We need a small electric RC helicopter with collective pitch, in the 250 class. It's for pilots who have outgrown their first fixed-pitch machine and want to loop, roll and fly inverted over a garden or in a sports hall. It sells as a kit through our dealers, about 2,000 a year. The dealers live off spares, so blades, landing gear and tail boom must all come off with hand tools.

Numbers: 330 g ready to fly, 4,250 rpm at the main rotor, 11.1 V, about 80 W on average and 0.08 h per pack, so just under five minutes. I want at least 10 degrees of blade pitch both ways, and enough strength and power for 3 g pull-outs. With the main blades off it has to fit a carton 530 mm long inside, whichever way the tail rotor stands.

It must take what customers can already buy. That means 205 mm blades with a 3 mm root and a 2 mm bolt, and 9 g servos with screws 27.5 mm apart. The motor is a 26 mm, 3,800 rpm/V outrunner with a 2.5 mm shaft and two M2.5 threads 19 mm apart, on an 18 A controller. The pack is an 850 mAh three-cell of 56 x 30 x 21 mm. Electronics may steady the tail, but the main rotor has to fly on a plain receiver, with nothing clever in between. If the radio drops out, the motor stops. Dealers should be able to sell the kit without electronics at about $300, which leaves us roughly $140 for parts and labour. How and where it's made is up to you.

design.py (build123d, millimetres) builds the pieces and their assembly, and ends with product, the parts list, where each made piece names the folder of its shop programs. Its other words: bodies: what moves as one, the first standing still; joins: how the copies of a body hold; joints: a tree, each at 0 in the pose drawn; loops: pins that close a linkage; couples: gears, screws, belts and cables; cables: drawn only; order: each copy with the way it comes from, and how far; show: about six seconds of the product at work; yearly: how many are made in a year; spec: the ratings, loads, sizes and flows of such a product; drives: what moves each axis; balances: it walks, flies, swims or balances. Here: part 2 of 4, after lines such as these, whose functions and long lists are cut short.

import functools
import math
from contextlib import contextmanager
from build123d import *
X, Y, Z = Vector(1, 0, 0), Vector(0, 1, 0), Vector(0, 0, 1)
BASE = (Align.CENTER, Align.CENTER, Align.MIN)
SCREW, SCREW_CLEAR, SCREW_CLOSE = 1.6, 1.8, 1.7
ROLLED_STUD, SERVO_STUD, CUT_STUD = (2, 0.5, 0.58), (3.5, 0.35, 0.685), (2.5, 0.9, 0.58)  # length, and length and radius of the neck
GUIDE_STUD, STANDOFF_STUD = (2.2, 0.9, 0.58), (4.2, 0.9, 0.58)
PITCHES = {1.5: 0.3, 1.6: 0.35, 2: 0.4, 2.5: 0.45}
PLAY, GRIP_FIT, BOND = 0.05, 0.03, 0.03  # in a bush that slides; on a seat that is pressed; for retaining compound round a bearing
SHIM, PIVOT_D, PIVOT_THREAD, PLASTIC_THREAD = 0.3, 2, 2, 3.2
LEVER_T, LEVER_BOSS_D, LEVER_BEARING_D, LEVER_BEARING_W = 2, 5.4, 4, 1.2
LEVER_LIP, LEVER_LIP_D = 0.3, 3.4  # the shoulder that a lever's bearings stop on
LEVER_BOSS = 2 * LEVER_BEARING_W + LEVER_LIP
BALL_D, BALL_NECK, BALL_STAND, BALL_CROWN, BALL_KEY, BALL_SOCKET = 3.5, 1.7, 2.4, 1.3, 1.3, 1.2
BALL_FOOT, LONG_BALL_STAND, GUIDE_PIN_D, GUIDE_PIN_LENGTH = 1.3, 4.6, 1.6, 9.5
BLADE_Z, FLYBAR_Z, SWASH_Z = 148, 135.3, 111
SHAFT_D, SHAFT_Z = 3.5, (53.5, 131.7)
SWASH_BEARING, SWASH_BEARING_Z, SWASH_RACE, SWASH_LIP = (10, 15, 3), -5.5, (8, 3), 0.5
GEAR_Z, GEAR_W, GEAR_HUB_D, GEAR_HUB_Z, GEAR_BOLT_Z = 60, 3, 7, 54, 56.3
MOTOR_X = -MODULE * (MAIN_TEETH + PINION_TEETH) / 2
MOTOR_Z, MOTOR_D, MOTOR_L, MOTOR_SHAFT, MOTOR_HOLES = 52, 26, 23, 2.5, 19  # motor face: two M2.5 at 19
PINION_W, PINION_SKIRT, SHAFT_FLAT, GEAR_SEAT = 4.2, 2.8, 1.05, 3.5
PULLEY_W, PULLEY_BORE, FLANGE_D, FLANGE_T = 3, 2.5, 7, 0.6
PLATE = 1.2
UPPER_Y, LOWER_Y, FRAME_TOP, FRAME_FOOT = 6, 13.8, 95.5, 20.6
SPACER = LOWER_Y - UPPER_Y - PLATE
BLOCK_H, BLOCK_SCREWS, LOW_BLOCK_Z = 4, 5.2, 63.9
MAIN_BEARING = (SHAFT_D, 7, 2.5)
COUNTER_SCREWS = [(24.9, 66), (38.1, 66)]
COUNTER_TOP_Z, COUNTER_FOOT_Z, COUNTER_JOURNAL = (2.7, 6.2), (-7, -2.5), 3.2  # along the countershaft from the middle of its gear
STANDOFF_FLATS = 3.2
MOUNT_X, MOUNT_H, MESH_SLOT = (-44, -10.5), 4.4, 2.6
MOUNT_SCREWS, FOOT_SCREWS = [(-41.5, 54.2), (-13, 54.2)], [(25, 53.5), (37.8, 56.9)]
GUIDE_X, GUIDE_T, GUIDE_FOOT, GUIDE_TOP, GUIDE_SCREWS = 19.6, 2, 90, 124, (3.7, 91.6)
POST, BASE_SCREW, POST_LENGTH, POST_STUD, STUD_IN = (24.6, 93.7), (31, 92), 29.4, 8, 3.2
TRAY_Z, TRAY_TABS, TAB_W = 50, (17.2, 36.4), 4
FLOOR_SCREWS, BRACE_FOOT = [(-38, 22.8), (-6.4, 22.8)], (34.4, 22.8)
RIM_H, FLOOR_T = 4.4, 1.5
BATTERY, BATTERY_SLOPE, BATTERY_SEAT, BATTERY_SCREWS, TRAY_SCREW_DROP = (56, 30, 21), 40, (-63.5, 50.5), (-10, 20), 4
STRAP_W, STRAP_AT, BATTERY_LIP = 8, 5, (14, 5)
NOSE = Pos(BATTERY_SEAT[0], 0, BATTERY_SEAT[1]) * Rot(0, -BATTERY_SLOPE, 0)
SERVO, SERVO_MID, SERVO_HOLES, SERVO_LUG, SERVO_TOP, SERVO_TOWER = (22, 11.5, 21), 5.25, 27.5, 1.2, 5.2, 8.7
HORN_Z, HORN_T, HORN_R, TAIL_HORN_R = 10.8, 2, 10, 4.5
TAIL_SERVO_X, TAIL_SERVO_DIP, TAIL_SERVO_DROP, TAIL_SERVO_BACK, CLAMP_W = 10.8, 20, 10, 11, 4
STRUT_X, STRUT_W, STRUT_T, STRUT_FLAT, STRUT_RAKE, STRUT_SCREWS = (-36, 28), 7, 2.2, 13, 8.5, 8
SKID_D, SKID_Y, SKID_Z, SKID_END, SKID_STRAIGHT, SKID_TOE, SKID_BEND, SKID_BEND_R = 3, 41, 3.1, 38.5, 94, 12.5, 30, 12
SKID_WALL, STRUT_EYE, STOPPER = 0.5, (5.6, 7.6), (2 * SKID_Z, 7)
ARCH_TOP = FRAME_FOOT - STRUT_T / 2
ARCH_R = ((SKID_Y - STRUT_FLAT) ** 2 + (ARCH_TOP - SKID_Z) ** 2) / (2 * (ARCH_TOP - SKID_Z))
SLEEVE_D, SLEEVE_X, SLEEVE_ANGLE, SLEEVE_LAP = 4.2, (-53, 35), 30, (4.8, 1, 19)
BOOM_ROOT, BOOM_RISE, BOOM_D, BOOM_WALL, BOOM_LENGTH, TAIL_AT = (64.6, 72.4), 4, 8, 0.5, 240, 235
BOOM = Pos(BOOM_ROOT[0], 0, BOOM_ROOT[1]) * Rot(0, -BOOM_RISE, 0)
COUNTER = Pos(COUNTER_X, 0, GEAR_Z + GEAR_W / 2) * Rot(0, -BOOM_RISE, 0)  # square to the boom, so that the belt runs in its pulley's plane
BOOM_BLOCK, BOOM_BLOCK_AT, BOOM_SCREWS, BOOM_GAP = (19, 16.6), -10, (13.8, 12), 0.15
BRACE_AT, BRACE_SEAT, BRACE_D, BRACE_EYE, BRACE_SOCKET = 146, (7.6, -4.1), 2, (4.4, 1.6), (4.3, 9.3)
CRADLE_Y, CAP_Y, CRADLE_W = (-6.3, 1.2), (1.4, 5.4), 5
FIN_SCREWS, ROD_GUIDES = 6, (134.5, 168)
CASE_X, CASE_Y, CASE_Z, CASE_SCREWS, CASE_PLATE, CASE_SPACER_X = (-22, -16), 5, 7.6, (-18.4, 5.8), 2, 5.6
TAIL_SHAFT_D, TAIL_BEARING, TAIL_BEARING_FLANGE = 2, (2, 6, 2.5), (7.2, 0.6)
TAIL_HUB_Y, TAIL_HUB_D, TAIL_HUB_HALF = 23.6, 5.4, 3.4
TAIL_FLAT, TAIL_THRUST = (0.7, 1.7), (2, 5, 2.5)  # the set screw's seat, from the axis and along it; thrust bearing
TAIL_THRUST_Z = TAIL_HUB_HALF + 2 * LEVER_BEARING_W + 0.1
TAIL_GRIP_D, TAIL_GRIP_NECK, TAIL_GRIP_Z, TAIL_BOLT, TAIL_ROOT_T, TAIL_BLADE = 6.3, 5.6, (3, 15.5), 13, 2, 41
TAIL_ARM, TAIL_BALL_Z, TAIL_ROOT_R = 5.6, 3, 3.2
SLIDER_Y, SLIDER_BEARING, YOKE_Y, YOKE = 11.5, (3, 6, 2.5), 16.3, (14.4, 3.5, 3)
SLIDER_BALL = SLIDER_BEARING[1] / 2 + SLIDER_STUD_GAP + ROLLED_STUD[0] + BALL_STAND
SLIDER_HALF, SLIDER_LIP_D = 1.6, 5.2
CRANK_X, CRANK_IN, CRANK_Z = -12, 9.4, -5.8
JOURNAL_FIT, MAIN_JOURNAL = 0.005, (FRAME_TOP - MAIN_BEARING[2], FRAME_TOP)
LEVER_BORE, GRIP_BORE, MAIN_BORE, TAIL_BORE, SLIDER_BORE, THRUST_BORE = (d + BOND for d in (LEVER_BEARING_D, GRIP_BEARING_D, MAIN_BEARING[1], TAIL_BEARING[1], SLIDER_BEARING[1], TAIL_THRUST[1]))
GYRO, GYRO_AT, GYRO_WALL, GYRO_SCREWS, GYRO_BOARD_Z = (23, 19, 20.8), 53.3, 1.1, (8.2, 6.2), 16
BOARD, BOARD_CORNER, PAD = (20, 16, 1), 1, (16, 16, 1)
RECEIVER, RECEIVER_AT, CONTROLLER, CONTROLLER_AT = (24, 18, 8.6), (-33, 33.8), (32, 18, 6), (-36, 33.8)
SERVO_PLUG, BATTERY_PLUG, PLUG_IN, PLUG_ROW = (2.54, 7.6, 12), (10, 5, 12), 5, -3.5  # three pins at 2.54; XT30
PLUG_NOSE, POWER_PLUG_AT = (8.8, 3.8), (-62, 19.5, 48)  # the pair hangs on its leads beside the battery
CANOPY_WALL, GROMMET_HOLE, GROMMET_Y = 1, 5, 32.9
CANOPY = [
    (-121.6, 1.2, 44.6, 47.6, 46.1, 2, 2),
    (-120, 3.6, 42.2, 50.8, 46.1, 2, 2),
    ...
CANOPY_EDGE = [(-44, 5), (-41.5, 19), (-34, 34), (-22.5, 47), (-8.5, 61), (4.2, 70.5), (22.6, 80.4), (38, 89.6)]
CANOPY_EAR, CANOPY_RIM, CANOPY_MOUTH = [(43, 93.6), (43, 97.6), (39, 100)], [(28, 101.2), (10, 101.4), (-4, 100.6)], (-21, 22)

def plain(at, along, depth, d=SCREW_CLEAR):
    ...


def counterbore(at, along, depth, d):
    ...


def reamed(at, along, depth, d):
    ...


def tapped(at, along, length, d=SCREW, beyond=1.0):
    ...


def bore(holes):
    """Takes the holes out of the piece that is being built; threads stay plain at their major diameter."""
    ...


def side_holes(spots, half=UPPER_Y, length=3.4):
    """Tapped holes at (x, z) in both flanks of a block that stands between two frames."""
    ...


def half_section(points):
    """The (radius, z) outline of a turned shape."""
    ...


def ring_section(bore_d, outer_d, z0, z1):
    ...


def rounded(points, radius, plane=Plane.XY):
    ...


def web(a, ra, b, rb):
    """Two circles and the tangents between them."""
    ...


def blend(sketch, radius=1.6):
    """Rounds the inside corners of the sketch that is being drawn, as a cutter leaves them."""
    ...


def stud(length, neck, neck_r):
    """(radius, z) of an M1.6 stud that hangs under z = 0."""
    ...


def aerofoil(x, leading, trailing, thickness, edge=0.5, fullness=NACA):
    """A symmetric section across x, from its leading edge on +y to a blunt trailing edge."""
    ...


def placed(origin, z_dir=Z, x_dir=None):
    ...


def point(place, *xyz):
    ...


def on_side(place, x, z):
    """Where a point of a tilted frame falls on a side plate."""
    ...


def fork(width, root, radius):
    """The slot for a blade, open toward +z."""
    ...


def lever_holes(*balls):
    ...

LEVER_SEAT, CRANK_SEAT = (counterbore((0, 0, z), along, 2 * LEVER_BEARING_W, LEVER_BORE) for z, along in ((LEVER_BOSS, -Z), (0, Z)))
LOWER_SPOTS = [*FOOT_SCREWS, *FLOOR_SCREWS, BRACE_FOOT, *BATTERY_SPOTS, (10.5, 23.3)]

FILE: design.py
def make_lower_frame():
    strap = [(STRAP_AT + STRAP_W / 2 + 0.8, -0.2), (STRAP_AT + STRAP_W / 2 + 0.8, -3), (STRAP_AT - STRAP_W / 2 - 0.8, -3), (STRAP_AT - STRAP_W / 2 - 0.8, -0.2)]
    nose = [on_side(NOSE, u, w) for u, w in [(24, -6), (24, -0.2), *strap, (-14, -0.2), (-14, -6)]]  # under the canopy
    outline = [(37.4, FRAME_FOOT + 0.1), (37.4, 25), (34.8, 29.7), (44.4, 59.3), (23, 59.3), (20.3, 57), (-37, 57), *nose, (-47, FRAME_FOOT + 0.1)]
    windows = [[(3.5, 43), (33, 43), (34.6, 48.6), (5, 48.6)], [(-2.8, 27), (27.3, 27), (30.2, 37.6), (0.7, 37.6)], [(-40, 40.3), (-3.5, 40.3), (-5, 49.2), (-40, 49.2)], [(-24, 27.3), (-9.7, 27.3), (-6.4, 36.6), (-24, 36.6)]]
    with BuildPart() as frame:
        with BuildSketch():
            add(rounded(outline, 1))
            with Locations((-1.2, 63)):  # round the hub of the main gear
                Circle(10, mode=Mode.SUBTRACT)
            for window in windows:  # the plate is whole where receiver and controller are taped on
                add(rounded(window, 2), mode=Mode.SUBTRACT)
            add(rounded([(-65, 37), (-44, 24), (-44, 53)], 2), mode=Mode.SUBTRACT)
            with Locations(*[(x, TRAY_Z + PLATE / 2) for x in TRAY_TABS], (13.9, 40.4), (33.3, 40.4), (28.6, 22.8)):
                SlotOverall(TAB_W + PLATE + 0.2, PLATE + 0.2, mode=Mode.SUBTRACT)
            with Locations(*MOUNT_SCREWS):  # for the standoffs of the motor mount, wherever the mesh is set
                SlotOverall(MESH_SLOT, SCREW_CLEAR, mode=Mode.SUBTRACT)
            with Locations(*LOWER_SPOTS):
                Circle(SCREW_CLEAR / 2, mode=Mode.SUBTRACT)
        extrude(amount=PLATE)
    return frame.part


def make_gyro_tray():
    edge, rear = LOWER_Y - BOND, GYRO_AT + GYRO[0] / 2 + 1
    with BuildPart() as tray:
        with BuildSketch():
            add(rounded([(12.5, -edge), (41, -edge), (44, -GYRO[2] / 2 - 0.6), (rear, -GYRO[2] / 2 - 0.6), (rear, GYRO[2] / 2 + 0.6), (44, GYRO[2] / 2 + 0.6), (41, edge), (12.5, edge)], 1))
            with Locations(*[(x, 0) for x in TRAY_TABS]):
                Rectangle(TAB_W, 2 * (LOWER_Y + PLATE))
            with Locations(*[(x + i * (TAB_W / 2 + 0.6), k * edge) for x in TRAY_TABS for i in (-1, 1) for k in (-1, 1)]):
                Circle(0.6, mode=Mode.SUBTRACT)
            with Locations((19, 0)):
                RectangleRounded(7, 20, 2, mode=Mode.SUBTRACT)
        extrude(amount=PLATE)
    return tray.part


def make_frame_spacer():
    with BuildPart() as spacer:
        revolve(ring_section(SCREW_CLEAR, 3.4, 0, SPACER), Axis.Z)
    return spacer.part


STANDOFF_HOLES = [tapped((0, 0, SPACER), -Z, 3.4)]


def standoff_blank():
    rim = STANDOFF_FLATS / 2 + 0.3
    return half_section([*stud(*STANDOFF_STUD), (rim, 0), (rim, SPACER), (0, SPACER)])


def make_frame_standoff():
    """Its stud holds motor mount or countershaft block to the upper frame, and the lower frame is screwed to it."""
    with BuildPart() as standoff:
        with BuildSketch():
            RegularPolygon(STANDOFF_FLATS / 2, 6, major_radius=False)
        extrude(amount=SPACER, both=True)
        revolve(standoff_blank(), Axis.Z, mode=Mode.INTERSECT)
        bore(STANDOFF_HOLES)
    return standoff.part


BLOCK_HOLES = side_holes([(side * BLOCK_SCREWS, -BLOCK_H / 2) for side in (-1, 1)])
BLOCK_BORE = 5.8


def make_bearing_block():
    with BuildPart() as block:
        with BuildSketch():
            RectangleRounded(14, 2 * UPPER_Y, 0.8)
        extrude(amount=-BLOCK_H)
        CounterBoreHole(BLOCK_BORE / 2, MAIN_BORE / 2, MAIN_BEARING[2])
        bore(BLOCK_HOLES)
    return block.part


COUNTER_HOLES = side_holes([on_side(COUNTER.inverse(), *spot) for spot in (*COUNTER_SCREWS, *FOOT_SCREWS)], length=3.6)
COUNTER_BORE = [reamed((0, 0, COUNTER_TOP_Z[1]), -Z, 18, TAIL_BORE)]


def make_countershaft_block():
    """A C round the tail drive gear, with both bearing seats reamed in line"""
    (floor, foot), (under, top), front, throat, back = COUNTER_FOOT_Z, COUNTER_TOP_Z, -6.4, 6.8, 10.7
    outline = [(-7.1, floor - 2.6), (-2.9, floor - 2.6), (-0.3, floor), (back, floor), (back, top), (front, top), (front, under), (throat, under), (throat, foot), (-4.8, foot), (-7.1, foot - 2.7)]
    with BuildPart() as block:
        extrude(rounded(outline, 1.6, Plane.XZ), amount=UPPER_Y, both=True)
        bore([*COUNTER_BORE, *COUNTER_HOLES])
    return block.part


MOUNT_HOLES, MOUNT_RECESS = side_holes(MOUNT_SCREWS, length=3.6), 2


def make_motor_mount():
    """Slotted for motors with screws 18 to 20 apart"""
    with BuildPart() as mount:
        with BuildSketch(Plane.XY.offset(MOTOR_Z)):
            with Locations((sum(MOUNT_X) / 2, 0)):
                RectangleRounded(MOUNT_X[1] - MOUNT_X[0], 2 * UPPER_Y, 0.8)
            with Locations((MOTOR_X, 0)):
                SlotOverall(9, 8, mode=Mode.SUBTRACT)
                with GridLocations(MOTOR_HOLES, 0, 2, 1):
                    SlotOverall(3.7, 2.7, mode=Mode.SUBTRACT)
        extrude(amount=MOUNT_H)
        with BuildSketch(Plane.XY.offset(MOTOR_Z + MOUNT_H)):
            with Locations((MOTOR_X, 0)):
                RectangleRounded(MOTOR_HOLES + 5.8, 9.6, 2.4)
        extrude(amount=-MOUNT_RECESS, mode=Mode.SUBTRACT)
        bore(MOUNT_HOLES)
    return mount.part


GUIDE_BASE_HOLES = [*side_holes([POST, BASE_SCREW], length=STUD_IN + 0.6), *(tapped((GUIDE_X + GUIDE_T, side * GUIDE_SCREWS[0], GUIDE_SCREWS[1]), X, 4.6) for side in (-1, 1))]


def make_guide_base():
    front, rear = GUIDE_X + GUIDE_T, 33.4
    with BuildPart() as base:
        with BuildSketch(Plane.XY.offset(GUIDE_FOOT)):
            with Locations(((front + rear) / 2, 0)):
                RectangleRounded(rear - front, 2 * UPPER_Y, 0.5)
        extrude(amount=FRAME_TOP - GUIDE_FOOT)
        with BuildSketch(Plane.XY.offset(FRAME_TOP)):
            with Locations((rear - 4.2, 0)):
                RectangleRounded(6, 8, 1.6)
        extrude(amount=-1, mode=Mode.SUBTRACT)
        bore(GUIDE_BASE_HOLES)
    return base.part


GUIDE_SPOTS = [(side * GUIDE_SCREWS[0], GUIDE_SCREWS[1]) for side in (-1, 1)]


def make_swash_guide():
    with BuildPart() as guide:
        with BuildSketch():
            add(rounded([(-5.6, GUIDE_FOOT), (5.6, GUIDE_FOOT), (5.6, FRAME_TOP), (3.4, 101), (2.3, GUIDE_TOP), (-2.3, GUIDE_TOP), (-3.4, 101), (-5.6, FRAME_TOP)], 1))
            with Locations((0, SWASH_Z - 3)):
                SlotOverall(28, GUIDE_PIN_D + 0.2, rotation=90, mode=Mode.SUBTRACT)
            with Locations((0, GUIDE_FOOT)):  # room for the elevator link
                SlotOverall(16, 3.6, rotation=90, mode=Mode.SUBTRACT)
            with Locations(*GUIDE_SPOTS):
                Circle(SCREW_CLEAR / 2, mode=Mode.SUBTRACT)
        extrude(amount=GUIDE_T)
    return guide.part


def shelf(part_of, bosses):
    """The ribs of a moulded plate: (x, y, length, width) pads, each drawn on both sides."""
    with BuildSketch(part_of) as pads:
        for x, y, length, width in bosses:
            with Locations((x, y), (x, -y)):
                Rectangle(length, width)
    return pads.sketch


FLOOR_X = (-46.5, 37)
FLOOR_HOLES = [*side_holes([(x, z - FRAME_FOOT) for x, z in (*FLOOR_SCREWS, BRACE_FOOT)], LOWER_Y, 4.4), *(tapped((x, side * STRUT_SCREWS, 0), Z, RIM_H + 0.8) for x in STRUT_X for side in (-1, 1))]


def make_bottom_plate(holes=FLOOR_HOLES):
    length, mid = FLOOR_X[1] - FLOOR_X[0], sum(FLOOR_X) / 2
    with BuildPart() as plate:
        with BuildSketch():
            with Locations((mid, 0)):
                Rectangle(length, 2 * LOWER_Y)
            with Locations((-19.5, 0), (11.5, 0)):
                RectangleRounded(22, 18, 3, mode=Mode.SUBTRACT)
        extrude(amount=FLOOR_T)
        extrude(shelf(Plane.XY, [(mid, LOWER_Y - 0.6, length, 1.2), *((x, LOWER_Y - 2.6, 3.8, 5.2) for x, _ in (*FLOOR_SCREWS, BRACE_FOOT))]), amount=RIM_H)
        with BuildSketch():
            with Locations(*[(x, side * STRUT_SCREWS) for x in STRUT_X for side in (-1, 1)]):
                Circle(1.9)
        extrude(amount=RIM_H)
        bore(holes)
    return plate.part


BATTERY_TRAY_X = (-BATTERY[0] / 2 - FLOOR_T, 23.5)
BATTERY_TRAY_HOLES = side_holes([(u, -TRAY_SCREW_DROP) for u in BATTERY_SCREWS], LOWER_Y, 4.4)


def make_battery_tray(holes=BATTERY_TRAY_HOLES):
    """z = 0 is the face that the battery lies on"""
    front, rear = BATTERY_TRAY_X
    with BuildPart() as tray:
        with BuildSketch():
            add(rounded([(rear, -LOWER_Y), (rear, LOWER_Y), (-15, LOWER_Y), (front, 9), (front, -9), (-15, -LOWER_Y)], 1.5))
            with Locations((-10, 0), (15, 0)):
                RectangleRounded(10, 12, 3, mode=Mode.SUBTRACT)
        extrude(amount=-FLOOR_T)
        extrude(shelf(Plane.XY, [(u, LOWER_Y - 2.6, 3.8, 5.2) for u in BATTERY_SCREWS]), amount=-TRAY_SCREW_DROP - 2, taper=0.6)
        with BuildSketch():  # the lip that the battery stands against
            with Locations((front + FLOOR_T / 2, 0)):
                Rectangle(FLOOR_T, BATTERY_LIP[0])
        extrude(amount=BATTERY_LIP[1], taper=1)
        bore(holes)
    return tray.part


# ---------------------------------------------------------------- Landing gear


def arch(offset, degrees):
    """(y, z) on a strut's leg, offset outward from its middle line."""
    return (STRUT_FLAT + (ARCH_R + offset) * math.sin(math.radians(degrees)), ARCH_TOP - ARCH_R + (ARCH_R + offset) * math.cos(math.radians(degrees)))


def rake(z):
    return -STRUT_RAKE * (ARCH_TOP - z) / (ARCH_TOP - SKID_Z)


ARCH_END = math.degrees(math.asin((SKID_Y - STRUT_FLAT) / ARCH_R))
STRUT_HOLES = [plain((0, side * STRUT_SCREWS, FRAME_FOOT), -Z, STRUT_T + 0.6) for side in (-1, 1)]


def make_landing_strut(holes=STRUT_HOLES):
    half, grip = STRUT_T / 2, SKID_D / 2 - 0.04
    path = [arch(0, ARCH_END * k / 4) for k in range(5)]
    with BuildPart() as strut:
        with BuildSketch(Plane.YZ):
            with BuildLine():
                Polyline(arch(half, 0), (0, ARCH_TOP + half), (0, ARCH_TOP - half), arch(-half, 0))
                for offset in (half, -half):
                    ThreePointArc(arch(offset, 0), arch(offset, ARCH_END / 2), arch(offset, ARCH_END))
                Line(arch(half, ARCH_END), arch(-half, ARCH_END))
            make_face()
        extrude(amount=20, both=True)
        with BuildSketch():
            with BuildLine():
                for edge in (-STRUT_W / 2, STRUT_W / 2):
                    Line((edge, 0), (edge, STRUT_FLAT))
                    Spline([(edge + rake(z), y) for y, z in path], tangents=[(0, 1), (-0.9, 1)])
                    Line((edge - STRUT_RAKE, SKID_Y), (edge - STRUT_RAKE, SKID_Y + 3))
                Line((-STRUT_W / 2, 0), (STRUT_W / 2, 0))
                Line((-STRUT_W / 2 - STRUT_RAKE, SKID_Y + 3), (STRUT_W / 2 - STRUT_RAKE, SKID_Y + 3))
            make_face()
        extrude(amount=30, mode=Mode.INTERSECT)
        with Locations(placed((-STRUT_RAKE, SKID_Y, SKID_Z), X)):
            Cylinder(STRUT_EYE[0] / 2, STRUT_EYE[1])
            Cylinder(grip, 2 * STRUT_EYE[1], mode=Mode.SUBTRACT)
        with Locations(*[placed((side * (STRUT_EYE[1] / 2 - 0.5) - STRUT_RAKE, SKID_Y, SKID_Z), side * X) for side in (-1, 1)]):
            Cone(grip - 0.1, grip + 0.8, 1.5, align=BASE, mode=Mode.SUBTRACT)  # lead-ins
        mirror(about=Plane.XZ)
        bore(holes)
    return strut.part


SKID_KNEE = Vector(-SKID_STRAIGHT - SKID_BEND_R * math.sin(math.radians(SKID_BEND)), 0, SKID_BEND_R * (1 - math.cos(math.radians(SKID_BEND))))
SKID_TOE_WAY = (-X).rotate(Axis.Y, SKID_BEND)


def make_skid():
    """From its rear end forward."""
    with BuildPart() as skid:
        with BuildLine() as path:
            Line((0, 0, 0), (-SKID_STRAIGHT, 0, 0))
            TangentArc((-SKID_STRAIGHT, 0, 0), SKID_KNEE, tangent=-X)
            Line(SKID_KNEE, SKID_KNEE + SKID_TOE_WAY * SKID_TOE)
        with BuildSketch(Plane.YZ):
            Circle(SKID_D / 2)
            Circle(SKID_D / 2 - SKID_WALL, mode=Mode.SUBTRACT)
        sweep(path=path.line)
    return skid.part


def make_skid_cap():
    plug = SKID_D / 2 - SKID_WALL + 0.1
    with BuildPart() as cap:
        revolve(half_section([(0, -2.8), (plug - 0.2, -2.8), (plug, -2.4), (plug, 0), (SKID_D / 2, 0), (SKID_D / 2 - 0.03, 1.5), (0, 1.5)]), Axis.Z)
        fillet(cap.edges().sort_by(Axis.Z)[-1], 0.8)
    return cap.part


def make_skid_stopper():
    with BuildPart() as stopper:
        revolve(ring_section(SKID_D - 0.1, STOPPER[0], 0, STOPPER[1]), Axis.Z)
        fillet(stopper.edges().filter_by(GeomType.CIRCLE).group_by(SortBy.RADIUS)[-1], 0.6)
    return stopper.part


# ---------------------------------------------------------------- Canopy


def canopy_section(x, half, bottom, top, mid, above, below):
    points = []
    for k in range(40):
        turn = math.pi * (k + 0.5) / 20
        power, high = (above, top - mid) if k < 20 else (below, mid - bottom)
        reach = (abs(math.cos(turn)) ** power + abs(math.sin(turn)) ** power) ** (-1 / power)
        points.append(Vector(x, half * reach * math.cos(turn), mid + high * reach * math.sin(turn)))
    return Wire([Edge.make_spline(points, periodic=True, parameters=list(range(41)))])


@functools.cache
def canopy_body(wall=0.0):
    """The outer skin, or with a wall the room inside it; both run on behind the trimmed edge."""
    rows = CANOPY
    if wall:
        slopes = [[(b[i] - a[i]) / (b[0] - a[0]) for i in (1, 2, 3)] for a, b in zip(CANOPY, [*CANOPY[2:], CANOPY[-1]])]
        rows = []
        for (x, half, bottom, top, *rest), slope in zip(CANOPY[1:], slopes):
            side, under, over = (wall * math.hypot(1, s) for s in slope)
            rows.append((x + (x == CANOPY[-1][0]), half - side, bottom + under, top - over, *rest))
    return Solid.make_loft([canopy_section(*row) for row in rows])


@functools.cache
def canopy_openings():
    """What is open behind the side edges and round the rotor."""
    rear, (mouth_x, mouth_y) = CANOPY[-1][0] + 5, CANOPY_MOUTH
    with BuildPart() as openings:
        with BuildSketch(Plane.XZ):
            with BuildLine():
                Spline(CANOPY_EDGE)
                Spline(CANOPY_EDGE[-1], *CANOPY_EAR, *CANOPY_RIM)
                Polyline(CANOPY_RIM[-1], (mouth_x - 6, 115), (rear, 115), (rear, CANOPY_EDGE[0][1]), CANOPY_EDGE[0])
            make_face()
        extrude(amount=45, both=True)
        with BuildSketch(Plane.XY.offset(90)):
            with Locations((mouth_x + 22, 0)):
                Ellipse(22, mouth_y + 4)
        extrude(amount=24)
    return openings.part


CANOPY_HOLES = [plain((POST[0], side * 36, POST[1]), -side * Y, 7, GROMMET_HOLE) for side in (-1, 1)]


def canopy_keel():
    """A rib on the chin whose fork slides over the bottom plate, so that the canopy cannot swing on its posts"""
    rear, root = FLOOR_X[0] + 3, FLOOR_X[0] - 0.5
    low, high = FRAME_FOOT - 0.15, FRAME_FOOT + FLOOR_T + 0.15
    with BuildPart() as keel:
        for x, thickness, top in ((rear, 0.8, high + 2), (rear - 52, 1.8, high + 2.6)):
            with BuildSketch(Plane.YZ.offset(x)):
                with Locations((0, top)):
                    Rectangle(thickness, 16, align=(Align.CENTER, Align.MAX))
        loft()
        with BuildSketch(Plane.XZ):
            Polygon((root, low), (rear - 1, low), (rear, low - 0.6), (rear, high + 0.6), (rear - 1, high), (root, high), align=None)
        extrude(amount=2, both=True, mode=Mode.SUBTRACT)
    return keel.part


def make_canopy(holes=CANOPY_HOLES):
    with BuildPart() as canopy:
        add(canopy_body())
        add(canopy_body(CANOPY_WALL) - canopy_keel(), mode=Mode.SUBTRACT)
        add(canopy_openings(), mode=Mode.SUBTRACT)
        bore(holes)
    return canopy.part


POST_D, GROMMET_L = 3.5, 4.2
POST_SEAT = GROMMET_Y - GROMMET_L / 2 - UPPER_Y - PLATE
POST_HOLES = [tapped((0, 0, 0), Z, POST_STUD - STUD_IN - PLATE + 0.6)]


def post_blank():
    r, waist = POST_D / 2, 1.2
    return half_section([(0, 0), (r, 0), (r, POST_SEAT), (waist, POST_SEAT), (waist, POST_SEAT + GROMMET_L), (1.45, POST_SEAT + GROMMET_L + 0.3), (1.45, POST_LENGTH - 0.5), (1, POST_LENGTH), (0, POST_LENGTH)])


def make_canopy_post():
    with BuildPart() as post:
        revolve(post_blank(), Axis.Z)
        bore(POST_HOLES)
    return post.part


# ---------------------------------------------------------------- Boom and tail


def make_boom_block():
    """One half: z = 0 lies against the frame, and the boom's axis is UPPER_Y above it."""
    height = UPPER_Y - BOOM_GAP
    with BuildPart() as block:
        with BuildSketch():
            RectangleRounded(*BOOM_BLOCK, 2.3)
        extrude(amount=height, taper=1)
        with BuildSketch(Plane.XY.offset(1.2)):
            RectangleRounded(BOOM_SCREWS[0] - 4.4, BOOM_BLOCK[1] - 3, 0.8)
        extrude(amount=height, taper=-1, mode=Mode.SUBTRACT)
        with Locations(placed((0, 0, UPPER_Y), X)):
            Cylinder(BOOM_D / 2, 30, mode=Mode.SUBTRACT)
        with GridLocations(*BOOM_SCREWS, 2, 2):
            Hole(SCREW_CLEAR / 2)
    return block.part


def make_tail_boom():
    with BuildPart() as boom:
        revolve(ring_section(BOOM_D - 2 * BOOM_WALL, BOOM_D, -BOOM_LENGTH, 0), Axis.Z)
    return boom.part


CLAMP_HOLES = [plain((-TAIL_SERVO_BACK, TAIL_SERVO_DROP, 0), X, 5.3), tapped((-5.4, TAIL_SERVO_DROP, 0), X, 4.4)]


def clamp_slit():
    return web((-1.6, 2.8), 0.55, (-7.6, 14), 0.55)


def clamp_outline():
    back, foot = -TAIL_SERVO_BACK, TAIL_SERVO_DROP + 2.4
    with BuildSketch() as outline:
        Circle(BOOM_D / 2 + 0.9)
        add(rounded([(-3, 0.5), (back, foot - 5), (back, foot), (-2.2, foot), (-2.2, 7.5), (1, 2.5)], 1.6))
        blend(outline)
    return outline.sketch


def make_servo_clamp():
    """z along the boom, x along the servo's spline; the servo's screw draws the slit shut."""
    with BuildPart() as clamp:
        with BuildSketch():
            add(clamp_outline())
            Circle(BOOM_D / 2, mode=Mode.SUBTRACT)
            add(clamp_slit(), mode=Mode.SUBTRACT)
        extrude(amount=CLAMP_W / 2, both=True)
        bore(CLAMP_HOLES)
    return clamp.part


def make_pushrod_guide():
    drop, grip = 11.9, BOOM_D / 2 - 0.045
    with BuildPart() as guide:
        with BuildSketch():
            Circle(BOOM_D / 2 + 1)
            with Locations((drop / 2 + 1, 0)):
                Rectangle(drop - 2, 2)
            with Locations((drop, 0)):
                SlotOverall(5.8, 4.8)
                SlotOverall(4, 3, mode=Mode.SUBTRACT)
            Circle(grip, mode=Mode.SUBTRACT)
        extrude(amount=1.5, both=True)
        chamfer([edge for edge in guide.edges().filter_by(GeomType.CIRCLE) if abs(edge.radius - grip) < 0.01], 0.3)
        with Locations((0, BOOM_D / 2, 0)):  # the slit lets the ring spring over the boom
            Box(1, BOOM_D / 2, 4, mode=Mode.SUBTRACT)
    return guide.part


CRADLE_HOLES = [*(tapped((side * FIN_SCREWS, CRADLE_Y[1], 0), -Y, 3.2, beyond=0.6) for side in (-1, 1)), *(tapped((side * BRACE_SEAT[0], BRACE_SEAT[1], 0), -side * X, 3, beyond=0.6) for side in (-1, 1))]
CAP_HOLES = [plain((side * FIN_SCREWS, CAP_Y[1], 0), -Y, CAP_Y[1] - CAP_Y[0] + 0.6) for side in (-1, 1)]


def make_brace_clamp():
    """A cradle, z along the boom and y up."""
    with BuildPart() as clamp:
        with BuildSketch():
            with Locations((0, sum(CRADLE_Y) / 2)):
                RectangleRounded(2 * BRACE_SEAT[0], CRADLE_Y[1] - CRADLE_Y[0], 0.6)
            with Locations((0, 3)):
                SlotCenterToCenter(6, BOOM_D, rotation=90, mode=Mode.SUBTRACT)
        extrude(amount=CRADLE_W / 2, both=True)
        bore(CRADLE_HOLES)
    return clamp.part


def make_brace_cap():
    """Closes the cradle on the boom, and carries the horizontal fin."""
    with BuildPart() as cap:
        with BuildSketch():
            with Locations((0, sum(CAP_Y) / 2)):
                RectangleRounded(2 * BRACE_SEAT[0], CAP_Y[1] - CAP_Y[0], 0.4)
            Circle(BOOM_D / 2, mode=Mode.SUBTRACT)
        extrude(amount=CRADLE_W / 2, both=True)
        bore(CAP_HOLES)
    return cap.part


def make_horizontal_fin():
    half = [(-6.5, 2), (-3.5, 10.5), (5, 15.5), (7.5, 15), (3.8, 7), (4.5, 2)]
    with BuildPart() as fin:
        with BuildSketch():
            add(rounded([*half, *((x, -y) for x, y in half[::-1])], 0.8))
            add(rounded([(-4.2, 0), (-1.5, -3.4), (2, -3), (2, 3), (-1.5, 3.4)], 0.9), mode=Mode.SUBTRACT)
            with GridLocations(0, 2 * FIN_SCREWS, 1, 2):
                Circle(SCREW_CLEAR / 2, mode=Mode.SUBTRACT)
        extrude(amount=PLATE)
    return fin.part


FIN_SPOTS, FIN_TIP_HOLE = [(CASE_SCREWS[0], side * CASE_SCREWS[1]) for side in (-1, 1)], (0.7, -52)


def make_vertical_fin():
    windows = [[(-17, 7), (-9.3, 12.4), (-2.4, 12.2), (-6.3, 6.6)], [(-21.8, -9.6), (-13.8, -9), (-13, -5), (-9.8, -5), (-5.4, -23), (-14.2, -23)], [(-12.6, -26), (-4.4, -26.2), (0.9, -48), (-1.6, -48.6)]]
    with BuildPart() as fin:
        with BuildSketch():
            add(rounded([(-31.4, 3.2), (-2.4, -54), (7, -62), (-7.8, 1), (3, 15), (-10.9, 14.7)], 0.9))
            for window in windows:
                add(rounded(window, 0.9), mode=Mode.SUBTRACT)
            with Locations(*FIN_SPOTS, FIN_TIP_HOLE):
                Circle(SCREW_CLEAR / 2, mode=Mode.SUBTRACT)
        extrude(amount=PLATE)
    return fin.part


BRACE_FRONT = Vector(BRACE_FOOT[0], LOWER_Y + PLATE + BRACE_EYE[1] / 2, BRACE_FOOT[1])
BRACE_REAR = point(BOOM, BRACE_AT, BRACE_SEAT[0] + BRACE_EYE[1] / 2, BRACE_SEAT[1])
BRACE_LENGTH = (BRACE_REAR - BRACE_FRONT).length
BRACE_SKEW = math.degrees(math.asin((BRACE_REAR.Y - BRACE_FRONT.Y) / BRACE_LENGTH))
BRACE_FLAT, BRACE_GAP = 3.8, BRACE_SOCKET[0] + 0.5
BRACE_NORMAL = X.rotate(Axis.Y, -BRACE_SKEW)
BRACE_END_HOLES = [plain(BRACE_NORMAL * BRACE_EYE[1] / 2, -BRACE_NORMAL, BRACE_EYE[1] + 0.6)]


def brace_end_blank():
    r, sleeve = BRACE_EYE[0] / 2, 1.6
    neck = math.sqrt(r * r - sleeve * sleeve)
    with BuildSketch(Plane.XZ) as section:
        with BuildLine():
            Polyline((sleeve, neck), (sleeve, BRACE_SOCKET[1]), (BRACE_D / 2 + 0.025, BRACE_SOCKET[1]), (BRACE_D / 2 + 0.025, BRACE_SOCKET[0]), (0, BRACE_SOCKET[0]), (0, -r))
            ThreePointArc((0, -r), (r, 0), (sleeve, neck))
        make_face()
    return section.sketch


def make_brace_end():
    """The eye's flats lean by the angle at which the braces close in."""
    with BuildPart() as end:
        revolve(brace_end_blank(), Axis.Z)
        with Locations(Rot(0, -BRACE_SKEW, 0)):
            with GridLocations(BRACE_EYE[1] + 3, 0, 2, 1):
                Box(3, 6, 2 * BRACE_FLAT, mode=Mode.SUBTRACT)
        bore(BRACE_END_HOLES)
    return end.part


def make_brace_rod():
    with BuildPart() as rod:
        revolve(ring_section(0, BRACE_D, BRACE_GAP, BRACE_LENGTH - BRACE_GAP), Axis.Z)
    return rod.part

CASE_BODY, CASE_SLIT, CASE_BEVEL = (2 * CASE_Y, 2 * CASE_Z, 0.8), 1, 2.8
CASE_HOLES = [plain((CASE_Y, z, x), -X, 2 * CASE_Y + 0.8) for x, z in FIN_SPOTS]


def make_tail_case():
    """z along the boom and y up; the lower screw draws the slit shut."""
    with BuildPart() as case:
        with BuildSketch(Plane.XY.offset(CASE_X[0])):
            RectangleRounded(*CASE_BODY)
            Circle(BOOM_D / 2, mode=Mode.SUBTRACT)
            with Locations((0, -CASE_Z)):
                Rectangle(CASE_SLIT, CASE_Z * 2, mode=Mode.SUBTRACT)
        extrude(amount=CASE_X[1] - CASE_X[0])
        with BuildSketch(Plane.YZ):  # the top slopes with the fin's edge
            Polygon((CASE_Z, CASE_X[0]), (CASE_Z, CASE_X[0] + CASE_BEVEL), (CASE_Z - CASE_BEVEL, CASE_X[0]), align=None)
        extrude(amount=CASE_Y, both=True, mode=Mode.SUBTRACT)
        bore(CASE_HOLES)
    return case.part


def tail_plate_outline():
    x, z = CASE_SCREWS
    return rounded([(x - 2.2, -CASE_Z), (x + 2, -CASE_Z), (x + 3.6, CRANK_Z + SHIM), (1.4, CRANK_Z + SHIM + 0.5), (CASE_SPACER_X + 3.4, 0), (1.4, 5), (x + 3.6, 5), (x + 2, CASE_Z), (x - 2.2, CASE_Z)], 1.6)


TAIL_PLATE_SPOTS = [*FIN_SPOTS, (CASE_SPACER_X, 0)]
TAIL_SEAT = reamed((0, 0, CASE_PLATE), -Z, CASE_PLATE + 2, TAIL_BORE)
LEFT_PLATE_HOLES = [TAIL_SEAT, *(plain((*spot, CASE_PLATE), -Z, CASE_PLATE + 0.6) for spot in TAIL_PLATE_SPOTS)]
RIGHT_PLATE_HOLES = [{**TAIL_SEAT, "at": (0, 0, 0), "along": (0, 0, 1)}, *(tapped((*spot, 0), Z, CASE_PLATE + 0.8) for spot in TAIL_PLATE_SPOTS)]
CRANK_LUG_HOLES = [tapped((CRANK_X, CRANK_Z + SHIM, CASE_Y + CASE_PLATE - SLIDER_Y), Y, 3.8)]


def make_left_tail_plate():
    with BuildPart() as plate:
        extrude(tail_plate_outline(), amount=CASE_PLATE, dir=Z)
        bore(LEFT_PLATE_HOLES)
    return plate.part


def make_right_tail_plate():
    """With the lug that carries the bellcrank."""
    with BuildPart() as plate:
        extrude(tail_plate_outline(), amount=CASE_PLATE, dir=Z)
        with BuildSketch(Plane.XY.offset(CASE_PLATE)):
            with Locations((CRANK_X, CRANK_Z + SHIM + 1.5)):
                RectangleRounded(4, 3, 0.4)
        extrude(amount=CASE_Y - SLIDER_Y - 2)
        bore([*RIGHT_PLATE_HOLES, *CRANK_LUG_HOLES])
    return plate.part


def make_tail_spacer():
    with BuildPart() as spacer:
        revolve(ring_section(SCREW_CLEAR, 3, 0, 2 * CASE_Y), Axis.Z)
    return spacer.part


TAIL_SHOULDER, TAIL_SHAFT_END = CASE_Y - TAIL_BEARING_FLANGE[1], TAIL_HUB_Y + TAIL_HUB_D / 2


def tail_shaft_profile():
    r, seat, start = TAIL_SHAFT_D / 2, (PULLEY_BORE + GRIP_FIT) / 2, -CASE_Y - CASE_PLATE
    tight = r + JOURNAL_FIT / 2
    return [(r - 0.15, start), (tight, start + 0.2), (tight, -TAIL_SHOULDER), (seat - 0.1, -TAIL_SHOULDER), (seat, 0.2 - TAIL_SHOULDER), (seat, TAIL_SHOULDER - 0.2), (seat - 0.1, TAIL_SHOULDER), (r, TAIL_SHOULDER),
            (r, TAIL_SHAFT_END - 0.2), (r - 0.15, TAIL_SHAFT_END)]


def make_tail_shaft():
    """The pulley's seat is knurled; the hub's set screw sinks into a flat, whose ends keep the hub on the shaft."""
    with BuildPart() as shaft:
        revolve(half_section([(0, -CASE_Y - CASE_PLATE), *tail_shaft_profile(), (0, TAIL_SHAFT_END)]), Axis.Z)
        with Locations((TAIL_FLAT[0] + 1, 0, TAIL_HUB_Y)):
            Box(2, 2 * TAIL_SHAFT_D, TAIL_FLAT[1], mode=Mode.SUBTRACT)
    return shaft.part


TAIL_HUB_THREADS = [tapped((0, 0, TAIL_HUB_HALF), -Z, 2 * TAIL_HUB_HALF + 0.8)]
TAIL_HUB_HOLES = [reamed((0, -TAIL_HUB_D / 2, 0), Y, TAIL_HUB_D + 2, TAIL_SHAFT_D), tapped((TAIL_HUB_D / 2, 0, 0), -X, 2.6, beyond=0.6)]


def tail_hub_blank():
    r, end = TAIL_HUB_D / 2, TAIL_HUB_HALF
    return half_section([(0, -end), (1.35, -end), (1.35, -2.7), (r, -1.8), (r, 1.8), (1.35, 2.7), (1.35, end), (0, end)])


def make_tail_hub():
    with BuildPart() as hub:
        revolve(tail_hub_blank(), Axis.Z)
        bore([*TAIL_HUB_THREADS, *TAIL_HUB_HOLES])
    return hub.part


TAIL_LUG = (TAIL_BALL_Z + BALL_STAND, TAIL_BALL_Z + BALL_STAND + ROLLED_STUD[0])
TAIL_FORK_SLOT, TAIL_GRIP_ARM = (TAIL_ROOT_T, TAIL_BOLT - 4.2, 0.8), (TAIL_GRIP_D / 2 + 0.15, (TAIL_ARM, 0), 1.6)
TAIL_GRIP_HOLES = [tapped((TAIL_ARM, 0, TAIL_LUG[0]), Z, ROLLED_STUD[0] + 0.8), plain((0, TAIL_GRIP_D / 2, TAIL_BOLT), -Y, TAIL_GRIP_D + 0.7, 1.65)]


def tail_grip_blank():
    """Two radial bearings stop on the lip at the root; the step behind them hangs on the thrust bearing."""
    r, neck, lug, (root, end) = TAIL_GRIP_D / 2, TAIL_GRIP_NECK / 2, TAIL_ARM + 2, TAIL_GRIP_Z
    lip, radial, thrust = LEVER_LIP_D / 2, LEVER_BORE / 2, THRUST_BORE / 2
    return half_section([(lip, root), (neck - 0.3, root), (neck, root + 0.3), (neck, TAIL_LUG[0]), (lug, TAIL_LUG[0]), (lug, TAIL_LUG[1]), (r, TAIL_LUG[1]), (r, end - 0.3), (r - 0.3, end),
                         (thrust, end), (thrust, TAIL_THRUST_Z), (radial, TAIL_THRUST_Z), (radial, TAIL_HUB_HALF), (lip, TAIL_HUB_HALF)])


def make_tail_grip():
    with BuildPart() as grip:
        revolve(tail_grip_blank(), Axis.Z)
        with BuildSketch(Plane.XY.offset(TAIL_LUG[0])):
            Circle(TAIL_ARM + 3)
            add(web((0, 0), *TAIL_GRIP_ARM), mode=Mode.SUBTRACT)
        extrude(amount=ROLLED_STUD[0], mode=Mode.SUBTRACT)
        extrude(fork(*TAIL_FORK_SLOT), amount=4, both=True, mode=Mode.SUBTRACT)
        bore(TAIL_GRIP_HOLES)
    return grip.part


def make_tail_blade():
    rows = [(1, 2.4, -2.6, 1.5), (4, 3.6, -4.4, 1.5), (7, 5.2, -8.2, 1.5), (9.5, 6, -9, 1.5), (33, 6.6, -6.2, 1.3), (37, 6.2, -6.4, 1.25), (39.6, 4.6, -6.9, 1.2), (TAIL_BLADE, 1.5, -7.3, 1.1)]
    with BuildPart() as blade:
        add(Solid.make_loft([aerofoil(*row) for row in rows], ruled=True))
        Cylinder(TAIL_ROOT_R, TAIL_ROOT_T)
        Sphere(TAIL_THRUST[1] / 2)  # fills the grip's bore under the bolt
        Hole(0.85)
    return blade.part


SLIDER_FACE = SLIDER_Y - SLIDER_BEARING[2] / 2


def make_slider_sleeve():
    """Runs on the tail shaft in light oil."""
    r, seat, end = (TAIL_SHAFT_D + PLAY) / 2, SLIDER_BEARING[0] / 2, YOKE_Y + YOKE[2] / 2
    with BuildPart() as sleeve:
        revolve(half_section([(r, SLIDER_FACE - 0.5), (1.95, SLIDER_FACE - 0.5), (1.95, SLIDER_FACE), (seat, SLIDER_FACE), (seat, end - 0.15), (seat - 0.15, end), (r, end)]), Axis.Z)
    return sleeve.part


SLIDER_SEAT = counterbore((0, 0, SLIDER_HALF), -Z, SLIDER_HALF + SLIDER_BEARING[2] / 2, SLIDER_BORE)
SLIDER_RING_HOLES = [plain((0, 0, SLIDER_HALF), -Z, 2 * SLIDER_HALF + 0.3, SLIDER_LIP_D), tapped((SLIDER_BALL - BALL_STAND, 0, 0), -X, 3.4, beyond=0.6)]


def make_slider_ring():
    with BuildPart() as ring:
        with BuildSketch() as outline:
            Circle(3.9)
            with Locations((2, 0)):
                RectangleRounded(2 * (SLIDER_BALL - BALL_STAND - 2), 3.6, 0.4)
            blend(outline)
        extrude(amount=SLIDER_HALF, both=True)
        bore([*SLIDER_RING_HOLES, SLIDER_SEAT])
    return ring.part


YOKE_NOSE = SLIDER_Y + SLIDER_BEARING[2] / 2 - YOKE_Y
YOKE_HOLES = [reamed((0, 0, YOKE_NOSE), Z, 8, SLIDER_BEARING[0] + BOND), *(tapped((side * TAIL_ARM, side * YOKE[1] / 2, 0), -side * Y, YOKE[1] + 0.8) for side in (-1, 1))]


def make_pitch_yoke():
    with BuildPart() as yoke:
        with BuildSketch() as outline:
            RectangleRounded(YOKE[0], YOKE[1], 0.5)
            Circle(2.4)
            blend(outline)
        extrude(amount=YOKE[2] / 2, both=True)
        with BuildSketch():
            Circle(2)
        extrude(amount=YOKE_NOSE)
        bore(YOKE_HOLES)
    return yoke.part


CRANK_HOLES = [*lever_holes((0, -CRANK_IN)), reamed((-CRANK_X, 0, LEVER_T), -Z, LEVER_T + 2, BALL_D + 0.04)]


def make_bellcrank():
    with BuildPart() as crank:
        with BuildSketch() as outline:
            add(web((0, 0), 1.7, (0, -CRANK_IN), 1.6))
            add(web((0, 0), 1.7, (-CRANK_X, 0), 1.3))
            Circle(LEVER_BOSS_D / 2)
            Polygon((0, 0), (0, -5.2), (5.2, 0), align=None)
            with Locations((-CRANK_X, 0)):
                Circle(2.55)
            blend(outline)
        extrude(amount=LEVER_T)
        Cylinder(LEVER_BOSS_D / 2, LEVER_BOSS, align=BASE)
        bore([*CRANK_HOLES, CRANK_SEAT])
    return crank.part


# ---------------------------------------------------------------- Gyro

GYRO_SPOTS = [(side * GYRO_SCREWS[0], side * GYRO_SCREWS[1]) for side in (-1, 1)]
GYRO_HOLES = [tapped((*spot, GYRO_BOARD_Z), -Z, 4.8) for spot in GYRO_SPOTS]
GYRO_WINDOW = (0, 3.6)
GYRO_PADS = {"gain": -3.2, "rudder": -1.6, "plus": 0, "minus": 1.6, "servo": 3.2}


def make_gyro_case(holes=GYRO_HOLES):
    length, width, depth = GYRO
    with BuildPart() as case:
        with BuildSketch(Plane.XY.offset(depth)):
            RectangleRounded(length, width, 1.8)
        extrude(amount=-depth, taper=0.6)
        with BuildSketch(Plane.XY.offset(depth)):
            RectangleRounded(length - 2 * GYRO_WALL, width - 2 * GYRO_WALL, 0.8)
        extrude(amount=GYRO_WALL - depth, taper=0.6, mode=Mode.SUBTRACT)
        with BuildSketch(Plane.XY.offset(GYRO_BOARD_Z)):
            with Locations(*[(x * 1.06, y * 1.08) for x, y in GYRO_SPOTS]):
                RectangleRounded(4, 4, 1.2)
        extrude(amount=0.5 - GYRO_BOARD_Z, taper=-0.6)
        with BuildSketch():
            with Locations(GYRO_WINDOW):
                RectangleRounded(9, 3.6, 1)
        extrude(amount=GYRO_WALL + 0.1, mode=Mode.SUBTRACT)
        bore(holes)
    return case.part


def make_gyro_lid():
    with BuildPart() as lid:
        with BuildSketch():
            RectangleRounded(GYRO[0], GYRO[1], 1.8)
            with Locations(GYRO_WINDOW):
                RectangleRounded(4.8, 1.5, 0.6, mode=Mode.SUBTRACT)  # close round the flat lead, which relieves its solder joints
        extrude(amount=GYRO_WALL, taper=2)
        with BuildSketch():
            with Locations(*GYRO_SPOTS):
                Circle(1.85)
        extrude(amount=GYRO_BOARD_Z + BOARD[2] - GYRO[2], taper=1)
        with Locations(*GYRO_SPOTS):
            Hole(SCREW_CLEAR / 2)
    return lid.part


def make_gyro_board():
    """Rate sensor, controller and 3.3 V regulator"""
    with BuildPart() as board:
        with BuildSketch():
            RectangleRounded(BOARD[0], BOARD[1], BOARD_CORNER)
            with Locations(*GYRO_SPOTS):
                Circle(SCREW_CLEAR / 2, mode=Mode.SUBTRACT)
        extrude(amount=BOARD[2])
    return board.part


# ---------------------------------------------------------------- Bought parts


def socket_screw(d, head_d, head_h, length, shoulder=0.0):
    """ISO 4762; with a shoulder, a low-head shoulder screw whose thread follows it."""
    r, tip = d / 2, -shoulder - length
    neck = [(r, -shoulder), (PIVOT_D / 2 - 0.01, -shoulder), (PIVOT_D / 2 - 0.01, 0)] if shoulder else [(r, 0)]
    with BuildPart() as screw:
        revolve(half_section([(0, tip), (r - 0.2, tip), (r, tip + 0.2), *neck, (head_d / 2, 0), (head_d / 2, head_h - 0.15), (head_d / 2 - 0.15, head_h), (0, head_h)]), Axis.Z)
        with BuildSketch(Plane.XY.offset(head_h)):
            RegularPolygon(0.75 if d < 2.5 else 1, 6, major_radius=False)
        extrude(amount=-0.55 * head_h, mode=Mode.SUBTRACT)
    return screw.part


def make_cap_screw(d, length):
    return socket_screw(d, {1.6: 3, 2: 3.8, 2.5: 4.5}[d], d, length)


def make_shoulder_screw(shoulder, length=PIVOT_THREAD):
    """Ordered to length, in steps of 0.1."""
    return socket_screw(SCREW, 3, 1.2, length, shoulder)


def make_set_screw(length):
    with BuildPart() as screw:
        revolve(half_section([(0, -length), (0.6, -length), (SCREW / 2, 0.2 - length), (SCREW / 2, 0), (0, 0)]), Axis.Z)
        with BuildSketch():
            RegularPolygon(0.35, 6, major_radius=False)
        extrude(amount=-0.8, mode=Mode.SUBTRACT)
    return screw.part


def make_nut(d, flats, height):
    with BuildPart() as nut:
        with BuildSketch():
            RegularPolygon(flats / 2, 6, major_radius=False)
            Circle(d / 2, mode=Mode.SUBTRACT)
        extrude(amount=height)
    return nut.part


def make_ring(bore_d, outer_d, width):
    """Shims, washers, pins and the races of thrust bearings."""
    with BuildPart() as ring:
        revolve(ring_section(bore_d, outer_d, 0, width), Axis.Z)
    return ring.part


def make_inner_ring(bore_d, outer_d, width):
    return make_ring(bore_d, bore_d + (outer_d - bore_d) / 3, width)


def make_outer_ring(bore_d, outer_d, width, flange=None):
    """A flange lies at z = 0; shields, or balls and cage, are a plain ring that stands back from the faces"""
    shield, race, r = bore_d / 2 + (outer_d - bore_d) / 6 + 0.04, outer_d / 2 - (outer_d - bore_d) / 6, outer_d / 2
    rim = [(flange[0] / 2, 0), (flange[0] / 2, flange[1]), (r, flange[1])] if flange else [(r, 0)]
    with BuildPart() as ring:
        revolve(half_section([(shield, 0.12), (race, 0.12), (race, 0), *rim, (r, width), (race, width), (race, width - 0.12), (shield, width - 0.12)]), Axis.Z)
    return ring.part


def make_swash_ball():
    with BuildPart() as ball:
        Sphere(3.2)
        Box(8, 8, 4.6, mode=Mode.INTERSECT)
        Hole((SHAFT_D + PLAY) / 2)
    return ball.part


def make_swash_race():
    with BuildPart() as race:
        Cylinder(SWASH_RACE[0] / 2, SWASH_RACE[1])
        Sphere(3.23, mode=Mode.SUBTRACT)
    return race.part


MOTOR_BASE = 6


def make_motor_stator():
    """Mounting face at z = 0, with the wound stator inside the bell."""
    with BuildPart() as stator:
        revolve(half_section([(1.3, 0), (MOTOR_D / 2 - 1.5, 0), (MOTOR_D / 2, -1.5), (MOTOR_D / 2, -MOTOR_BASE), (10.2, -MOTOR_BASE), (10.2, 3.5 - MOTOR_L), (1.3, 3.5 - MOTOR_L)]), Axis.Z)
        with GridLocations(MOTOR_HOLES, 0, 2, 1):
            Hole(1.25, 4)
    return stator.part


def make_motor_rotor():
    r, top = MOTOR_SHAFT / 2 - 0.005, GEAR_Z - MOTOR_Z + PINION_W - 0.6
    with BuildPart() as bell:
        revolve(half_section([(0, top), (r - 0.2, top), (r, top - 0.2), (r, 3 - MOTOR_L), (10.5, 3 - MOTOR_L), (10.5, -MOTOR_BASE - 0.4), (MOTOR_D / 2, -MOTOR_BASE - 0.4), (MOTOR_D / 2, 3 - MOTOR_L), (MOTOR_D / 2 - 3, 0.8 - MOTOR_L),
                              (3, 0.8 - MOTOR_L), (3, -MOTOR_L - 1), (0, -MOTOR_L - 1)]), Axis.Z)
        with Locations((0, 0, -MOTOR_L)):
            with PolarLocations(7, 5):
                Cylinder(2, 3.2, align=BASE, mode=Mode.SUBTRACT)
        with Locations((SHAFT_FLAT + 1, 0, MOUNT_H - 1)):
            Box(2, MOTOR_SHAFT, top, align=BASE, mode=Mode.SUBTRACT)
    return bell.part


def make_servo_case():
    length, width, height = SERVO
    with BuildPart() as case:
        with BuildSketch(Plane.XY.offset(SERVO_TOP)):
            with Locations((SERVO_MID, 0)):
                RectangleRounded(length, width, 0.8)
        extrude(amount=-height)
        with BuildSketch():
            with Locations((SERVO_MID, 0)):
                RectangleRounded(SERVO_HOLES + 3.6, width, 0.8)
                with GridLocations(SERVO_HOLES, 0, 2, 1):
                    Circle(1, mode=Mode.SUBTRACT)
        extrude(amount=SERVO_LUG)
        with BuildSketch(Plane.XY.offset(SERVO_TOP)):
            Circle(5.4)
            with Locations((4.6, 0)):
                Circle(2.3)
        extrude(amount=SERVO_TOWER - SERVO_TOP)
        with Locations((0, 0, SERVO_TOWER)):
            Hole(1.95, 4)
        for seam in (SERVO_TOP - height + 4, -1.5):
            with BuildSketch(Plane.XY.offset(seam)):
                with Locations((SERVO_MID, 0)):
                    Rectangle(length + 1, width + 1)
                    RectangleRounded(length - 0.3, width - 0.3, 0.7, mode=Mode.SUBTRACT)
            extrude(amount=0.2, mode=Mode.SUBTRACT)
        with Locations(placed((SERVO_MID, 0, SERVO_TOP - height), -Z, X)):
            with GridLocations(length - 3.6, width - 3.6, 2, 2):
                Hole(1.2, 0.8)
    return case.part


def make_servo_output():
    with BuildPart() as spline:
        revolve(half_section([(0, SERVO_TOWER - 3.9), (1.9, SERVO_TOWER - 3.9), (1.9, HORN_Z + 0.6), (SCREW / 2, HORN_Z + 0.6), (SCREW / 2, HORN_Z - 3), (0, HORN_Z - 3)]), Axis.Z)
    return spline.part


def make_servo_horn(radius):
    with BuildPart() as horn:
        extrude(Pos(0, 0, HORN_Z) * web((0, 0), 2.8, (radius, 0), 2 if radius > 5 else 2.6), amount=HORN_T, dir=Z)
        revolve(ring_section(0, 5.6, SERVO_TOWER + 0.4, HORN_Z), Axis.Z)
        bore([plain((0, 0, SERVO_TOWER), Z, HORN_Z + 0.6 - SERVO_TOWER, 3.8), plain((0, 0, SERVO_TOWER), Z, 5), plain((radius, 0, HORN_Z), Z, 3, SCREW + 0.05)])
    return horn.part


def make_pack(size, radius):
    """Battery, shrink-wrapped receiver and controller, and foam tape; lies on z = 0."""
    with BuildPart() as pack:
        Box(*size, align=BASE)
        if radius:
            fillet(pack.edges().filter_by(Axis.X), radius)
    return pack.part


def make_receiver():
    with BuildPart() as receiver:
        add(make_pack(RECEIVER, 1.5))
        with Locations((PLUG_ROW, RECEIVER[1] / 2, RECEIVER[2] / 2)):
            Box(6 * SERVO_PLUG[0], 2 * PLUG_IN, SERVO_PLUG[1], mode=Mode.SUBTRACT)
        with Locations(placed((PLUG_ROW, RECEIVER[1] / 2 - PLUG_IN, RECEIVER[2] / 2), Y, X)):
            with GridLocations(SERVO_PLUG[0], SERVO_PLUG[0], 6, 3):
                Cylinder(0.35, PLUG_IN - 0.5, align=BASE)
    return receiver.part


def make_servo_plug():
    with BuildPart() as plug:
        Box(SERVO_PLUG[0] - 0.04, SERVO_PLUG[1] - 0.1, SERVO_PLUG[2], align=BASE)
        chamfer(plug.edges().filter_by(Axis.Z).group_by(Axis.X)[-1], 0.5)
        with GridLocations(0, SERVO_PLUG[0], 1, 3):
            Cylinder(0.35, PLUG_IN, align=BASE, mode=Mode.SUBTRACT)
    return plug.part


def make_battery_plug():
    with BuildPart() as plug:
        Box(*PLUG_NOSE, PLUG_IN, align=BASE)
        with Locations((0, 0, PLUG_IN)):
            Box(*BATTERY_PLUG[:2], BATTERY_PLUG[2] - PLUG_IN, align=BASE)
    return plug.part


def make_controller_socket():
    with BuildPart() as socket:
        Box(*BATTERY_PLUG, align=BASE)
        with Locations((0, 0, BATTERY_PLUG[2])):
            Box(PLUG_NOSE[0], PLUG_NOSE[1] - 2 * GRIP_FIT, 2 * PLUG_IN, mode=Mode.SUBTRACT)
    return socket.part


def make_antenna_sleeve():
    """Two lengths, one shrunk over the other."""
    lap_d, *lap = SLEEVE_LAP
    with BuildPart() as sleeve:
        revolve(ring_section(SLEEVE_D - 0.8, SLEEVE_D, 0, SLEEVE_X[1] - SLEEVE_X[0]), Axis.Z)
        revolve(ring_section(SLEEVE_D, lap_d, *(x - SLEEVE_X[0] for x in lap)), Axis.Z)
    return sleeve.part


def make_battery_strap():
    with BuildPart() as strap:
        with BuildSketch(Plane.YZ):
            with Locations((0, (BATTERY[2] - FLOOR_T) / 2)):
                RectangleRounded(BATTERY[1] + 1.6, BATTERY[2] + FLOOR_T + 1.6, 1.9)
                RectangleRounded(BATTERY[1], BATTERY[2] + FLOOR_T, 1.1, mode=Mode.SUBTRACT)
        extrude(amount=STRAP_W / 2, both=True)
    return strap.part


def make_grommet():
    half, groove = GROMMET_L / 2, CANOPY_WALL / 2 + 0.1
    with BuildPart() as grommet:
        revolve(half_section([(1.15, -half), (3.4, -half), (4, 0.6 - half), (4, -groove), (GROMMET_HOLE / 2, -groove), (GROMMET_HOLE / 2, groove), (4, groove), (4, half - 0.6), (3.4, half), (1.15, half)]), Axis.Z)
    return grommet.part


def make_cable_tie():
    """Drawn slantwise round a strut (y = 0) and the sleeve under it."""
    loop = [(-6.6, STRUT_T / 2), (-6.6, -STRUT_T / 2), (-3, -STRUT_T / 2 - SLEEVE_D), (3, -STRUT_T / 2 - SLEEVE_D), (6.6, -STRUT_T / 2), (6.6, STRUT_T / 2)]
    with BuildPart() as tie:
        with BuildSketch():
            add(rounded(loop, 0.4))
            offset(amount=0.7)
            add(rounded(loop, 0.4), mode=Mode.SUBTRACT)
        extrude(amount=1, both=True)
        with Locations((8.6, 0.4, 0)):
            Box(3.6, 3.4, 3.8)
    return tie.part


# ---------------------------------------------------------------- What each piece is made of

ALU, STEEL, BRASS, CARBON = "aluminium 6061-T6", "stainless steel 303", "brass C360", "phenolic laminate"
GREY, BLACK, SILVER = "#4c5254 anodised aluminium", "#1b1b1d plastic", "aluminium"
MADE = [
    (ALU, GREY, "Head housing, Head button, Seesaw, Cage arm, Mixing lever, Washout arm, Washout base, Swash inner ring, Swash outer ring, Shaft collar, Tail grip, Left tail plate, Right tail plate, Bellcrank, Slider ring, Pitch yoke"),
    (ALU, "#8a8d88 anodised aluminium", "Main grip, Servo clamp"),
    (ALU, SILVER, "Lever spacer, Frame spacer, Bearing block, Countershaft block, Motor mount, Guide base, Canopy post, Brace clamp, Brace cap, Brace end, Tail case, Tail spacer, Pulley, Pulley flange, Blade bush"),
    ("aluminium 6063-T6", "#56636a anodised aluminium", "Tail boom, Skid"),
    (STEEL, "stainless steel", "Pitch ball, Guide ball, Cage bar, Tail hub, Frame standoff"),
    ("alloy steel 42CrMo4", "steel", "Main shaft, Spindle, Countershaft, Tail shaft"),
    ("stainless steel 304", "stainless steel", "Link ball, Servo ball, Short rod, Elevator rod, Long rod, Mixer rod, Tail pushrod, Blade weight"),
    ("stainless spring steel 301", "stainless steel", "Flybar"),
    (BRASS, "brass", "Pinion, Flybar spacer, Washout bush, Damper washer, Slider sleeve"),
    (CARBON, "#232426 plastic", "Upper frame, Lower frame, Gyro tray, Swash guide, Vertical fin, Horizontal fin"),
    ("acetal (POM)", BLACK, "Link end, Short link, Washout link, Tail link, Main gear, Tail drive gear, Pushrod guide"),
    ("PA6", BLACK, "Landing strut, Tail blade"),
    ("PA6", "#4a4a48 plastic", "Paddle"),
    ("PA6-GF30", BLACK, "Bottom plate, Battery tray, Blade pad"),
    ("PA6-GF30", "#9a9c9e plastic", "Boom block"),
    ("PP-GF30", "#e9e4d4 plastic", "Main blade"),
    ("ABS", BLACK, "Gyro case, Gyro lid"),
    ("ABS", "#b0121c paint", "Canopy"),
    ("rubber NBR", "black rubber", "Damper, Skid stopper, Skid cap"),
    ("FR4", "green", "Gyro board"),
]
PIECES = {name: {"folder": name.lower().replace(" ", "_"), "material": material, "finish": finish} for material, finish, names in MADE for name in names.split(", ")}


def thread(male, start, end, d=SCREW):
    return {"male": male, "d": d, "pitch": PITCHES[d], "from": tuple(start), "to": tuple(end)}


def threads_of(holes):
    return [thread(False, h["at"], Vector(h["at"]) + Vector(h["along"]) * h["tap_depth"], h["tap"]) for h in holes if "tap" in h]


def bought(name, what, finish, material="steel", **more):
    PIECES[name] = {"bought": what, "finish": finish, "material": material, **more}


bought("Motor stator", "brushless outrunner motor 2622, 3800 rpm/V, 11.1 V 18 A, sensorless", "#3a3a38 paint", grams=22, threads=[thread(False, (x, 0, 0), (x, 0, -4), 2.5) for x in (-MOTOR_HOLES / 2, MOTOR_HOLES / 2)])
bought("Motor rotor", PIECES["Motor stator"]["bought"], "#55504a paint", grams=16)
for kind, rating in (("Cyclic", "9 g micro servo with potentiometer, 5 V, 0.15 N m, 0.12 s/60 deg"), ("Tail", "9 g digital micro servo with potentiometer, 5 V, 0.14 N m, 0.10 s/60 deg")):
    bought(f"{kind} servo case", rating, "#f07814 plastic", "ABS", grams=8.3)
    bought(f"{kind} servo output", rating, "white plastic", "acetal (POM)", grams=0.3, threads=[thread(False, (0, 0, HORN_Z + 0.6), (0, 0, HORN_Z - 3))])
for name, radius in (("Cyclic servo horn", HORN_R), ("Tail servo horn", TAIL_HORN_R)):
    bought(name, f"splined nylon horn, hole at {radius} mm", "white plastic", "PA6")
bought("Battery", "lithium polymer battery 3S 11.1 V 0.85 Ah 30C", "#2c4f9e plastic", "PVC", grams=70)
bought("Battery strap", "hook-and-loop strap 8 mm", "black fabric", "fabric", flexible=True)
bought("Battery plug", "XT30 plug, keyed", "yellow plastic", "PA6", grams=1)
bought("Controller socket", "XT30 socket, keyed", "yellow plastic", "PA6", grams=1)
bought("Speed controller", "brushless speed controller 18 A, 3S, with 5 V 2 A BEC and low-voltage cutback", "red plastic", "PVC", grams=17)
bought("Receiver", "2.4 GHz eight-channel receiver 5 V, shrink-wrapped", "#2f9fd8 plastic", "PVC", grams=7)
bought("Servo plug", "servo plug, three pins at 2.54, keyed", BLACK, "PA6")
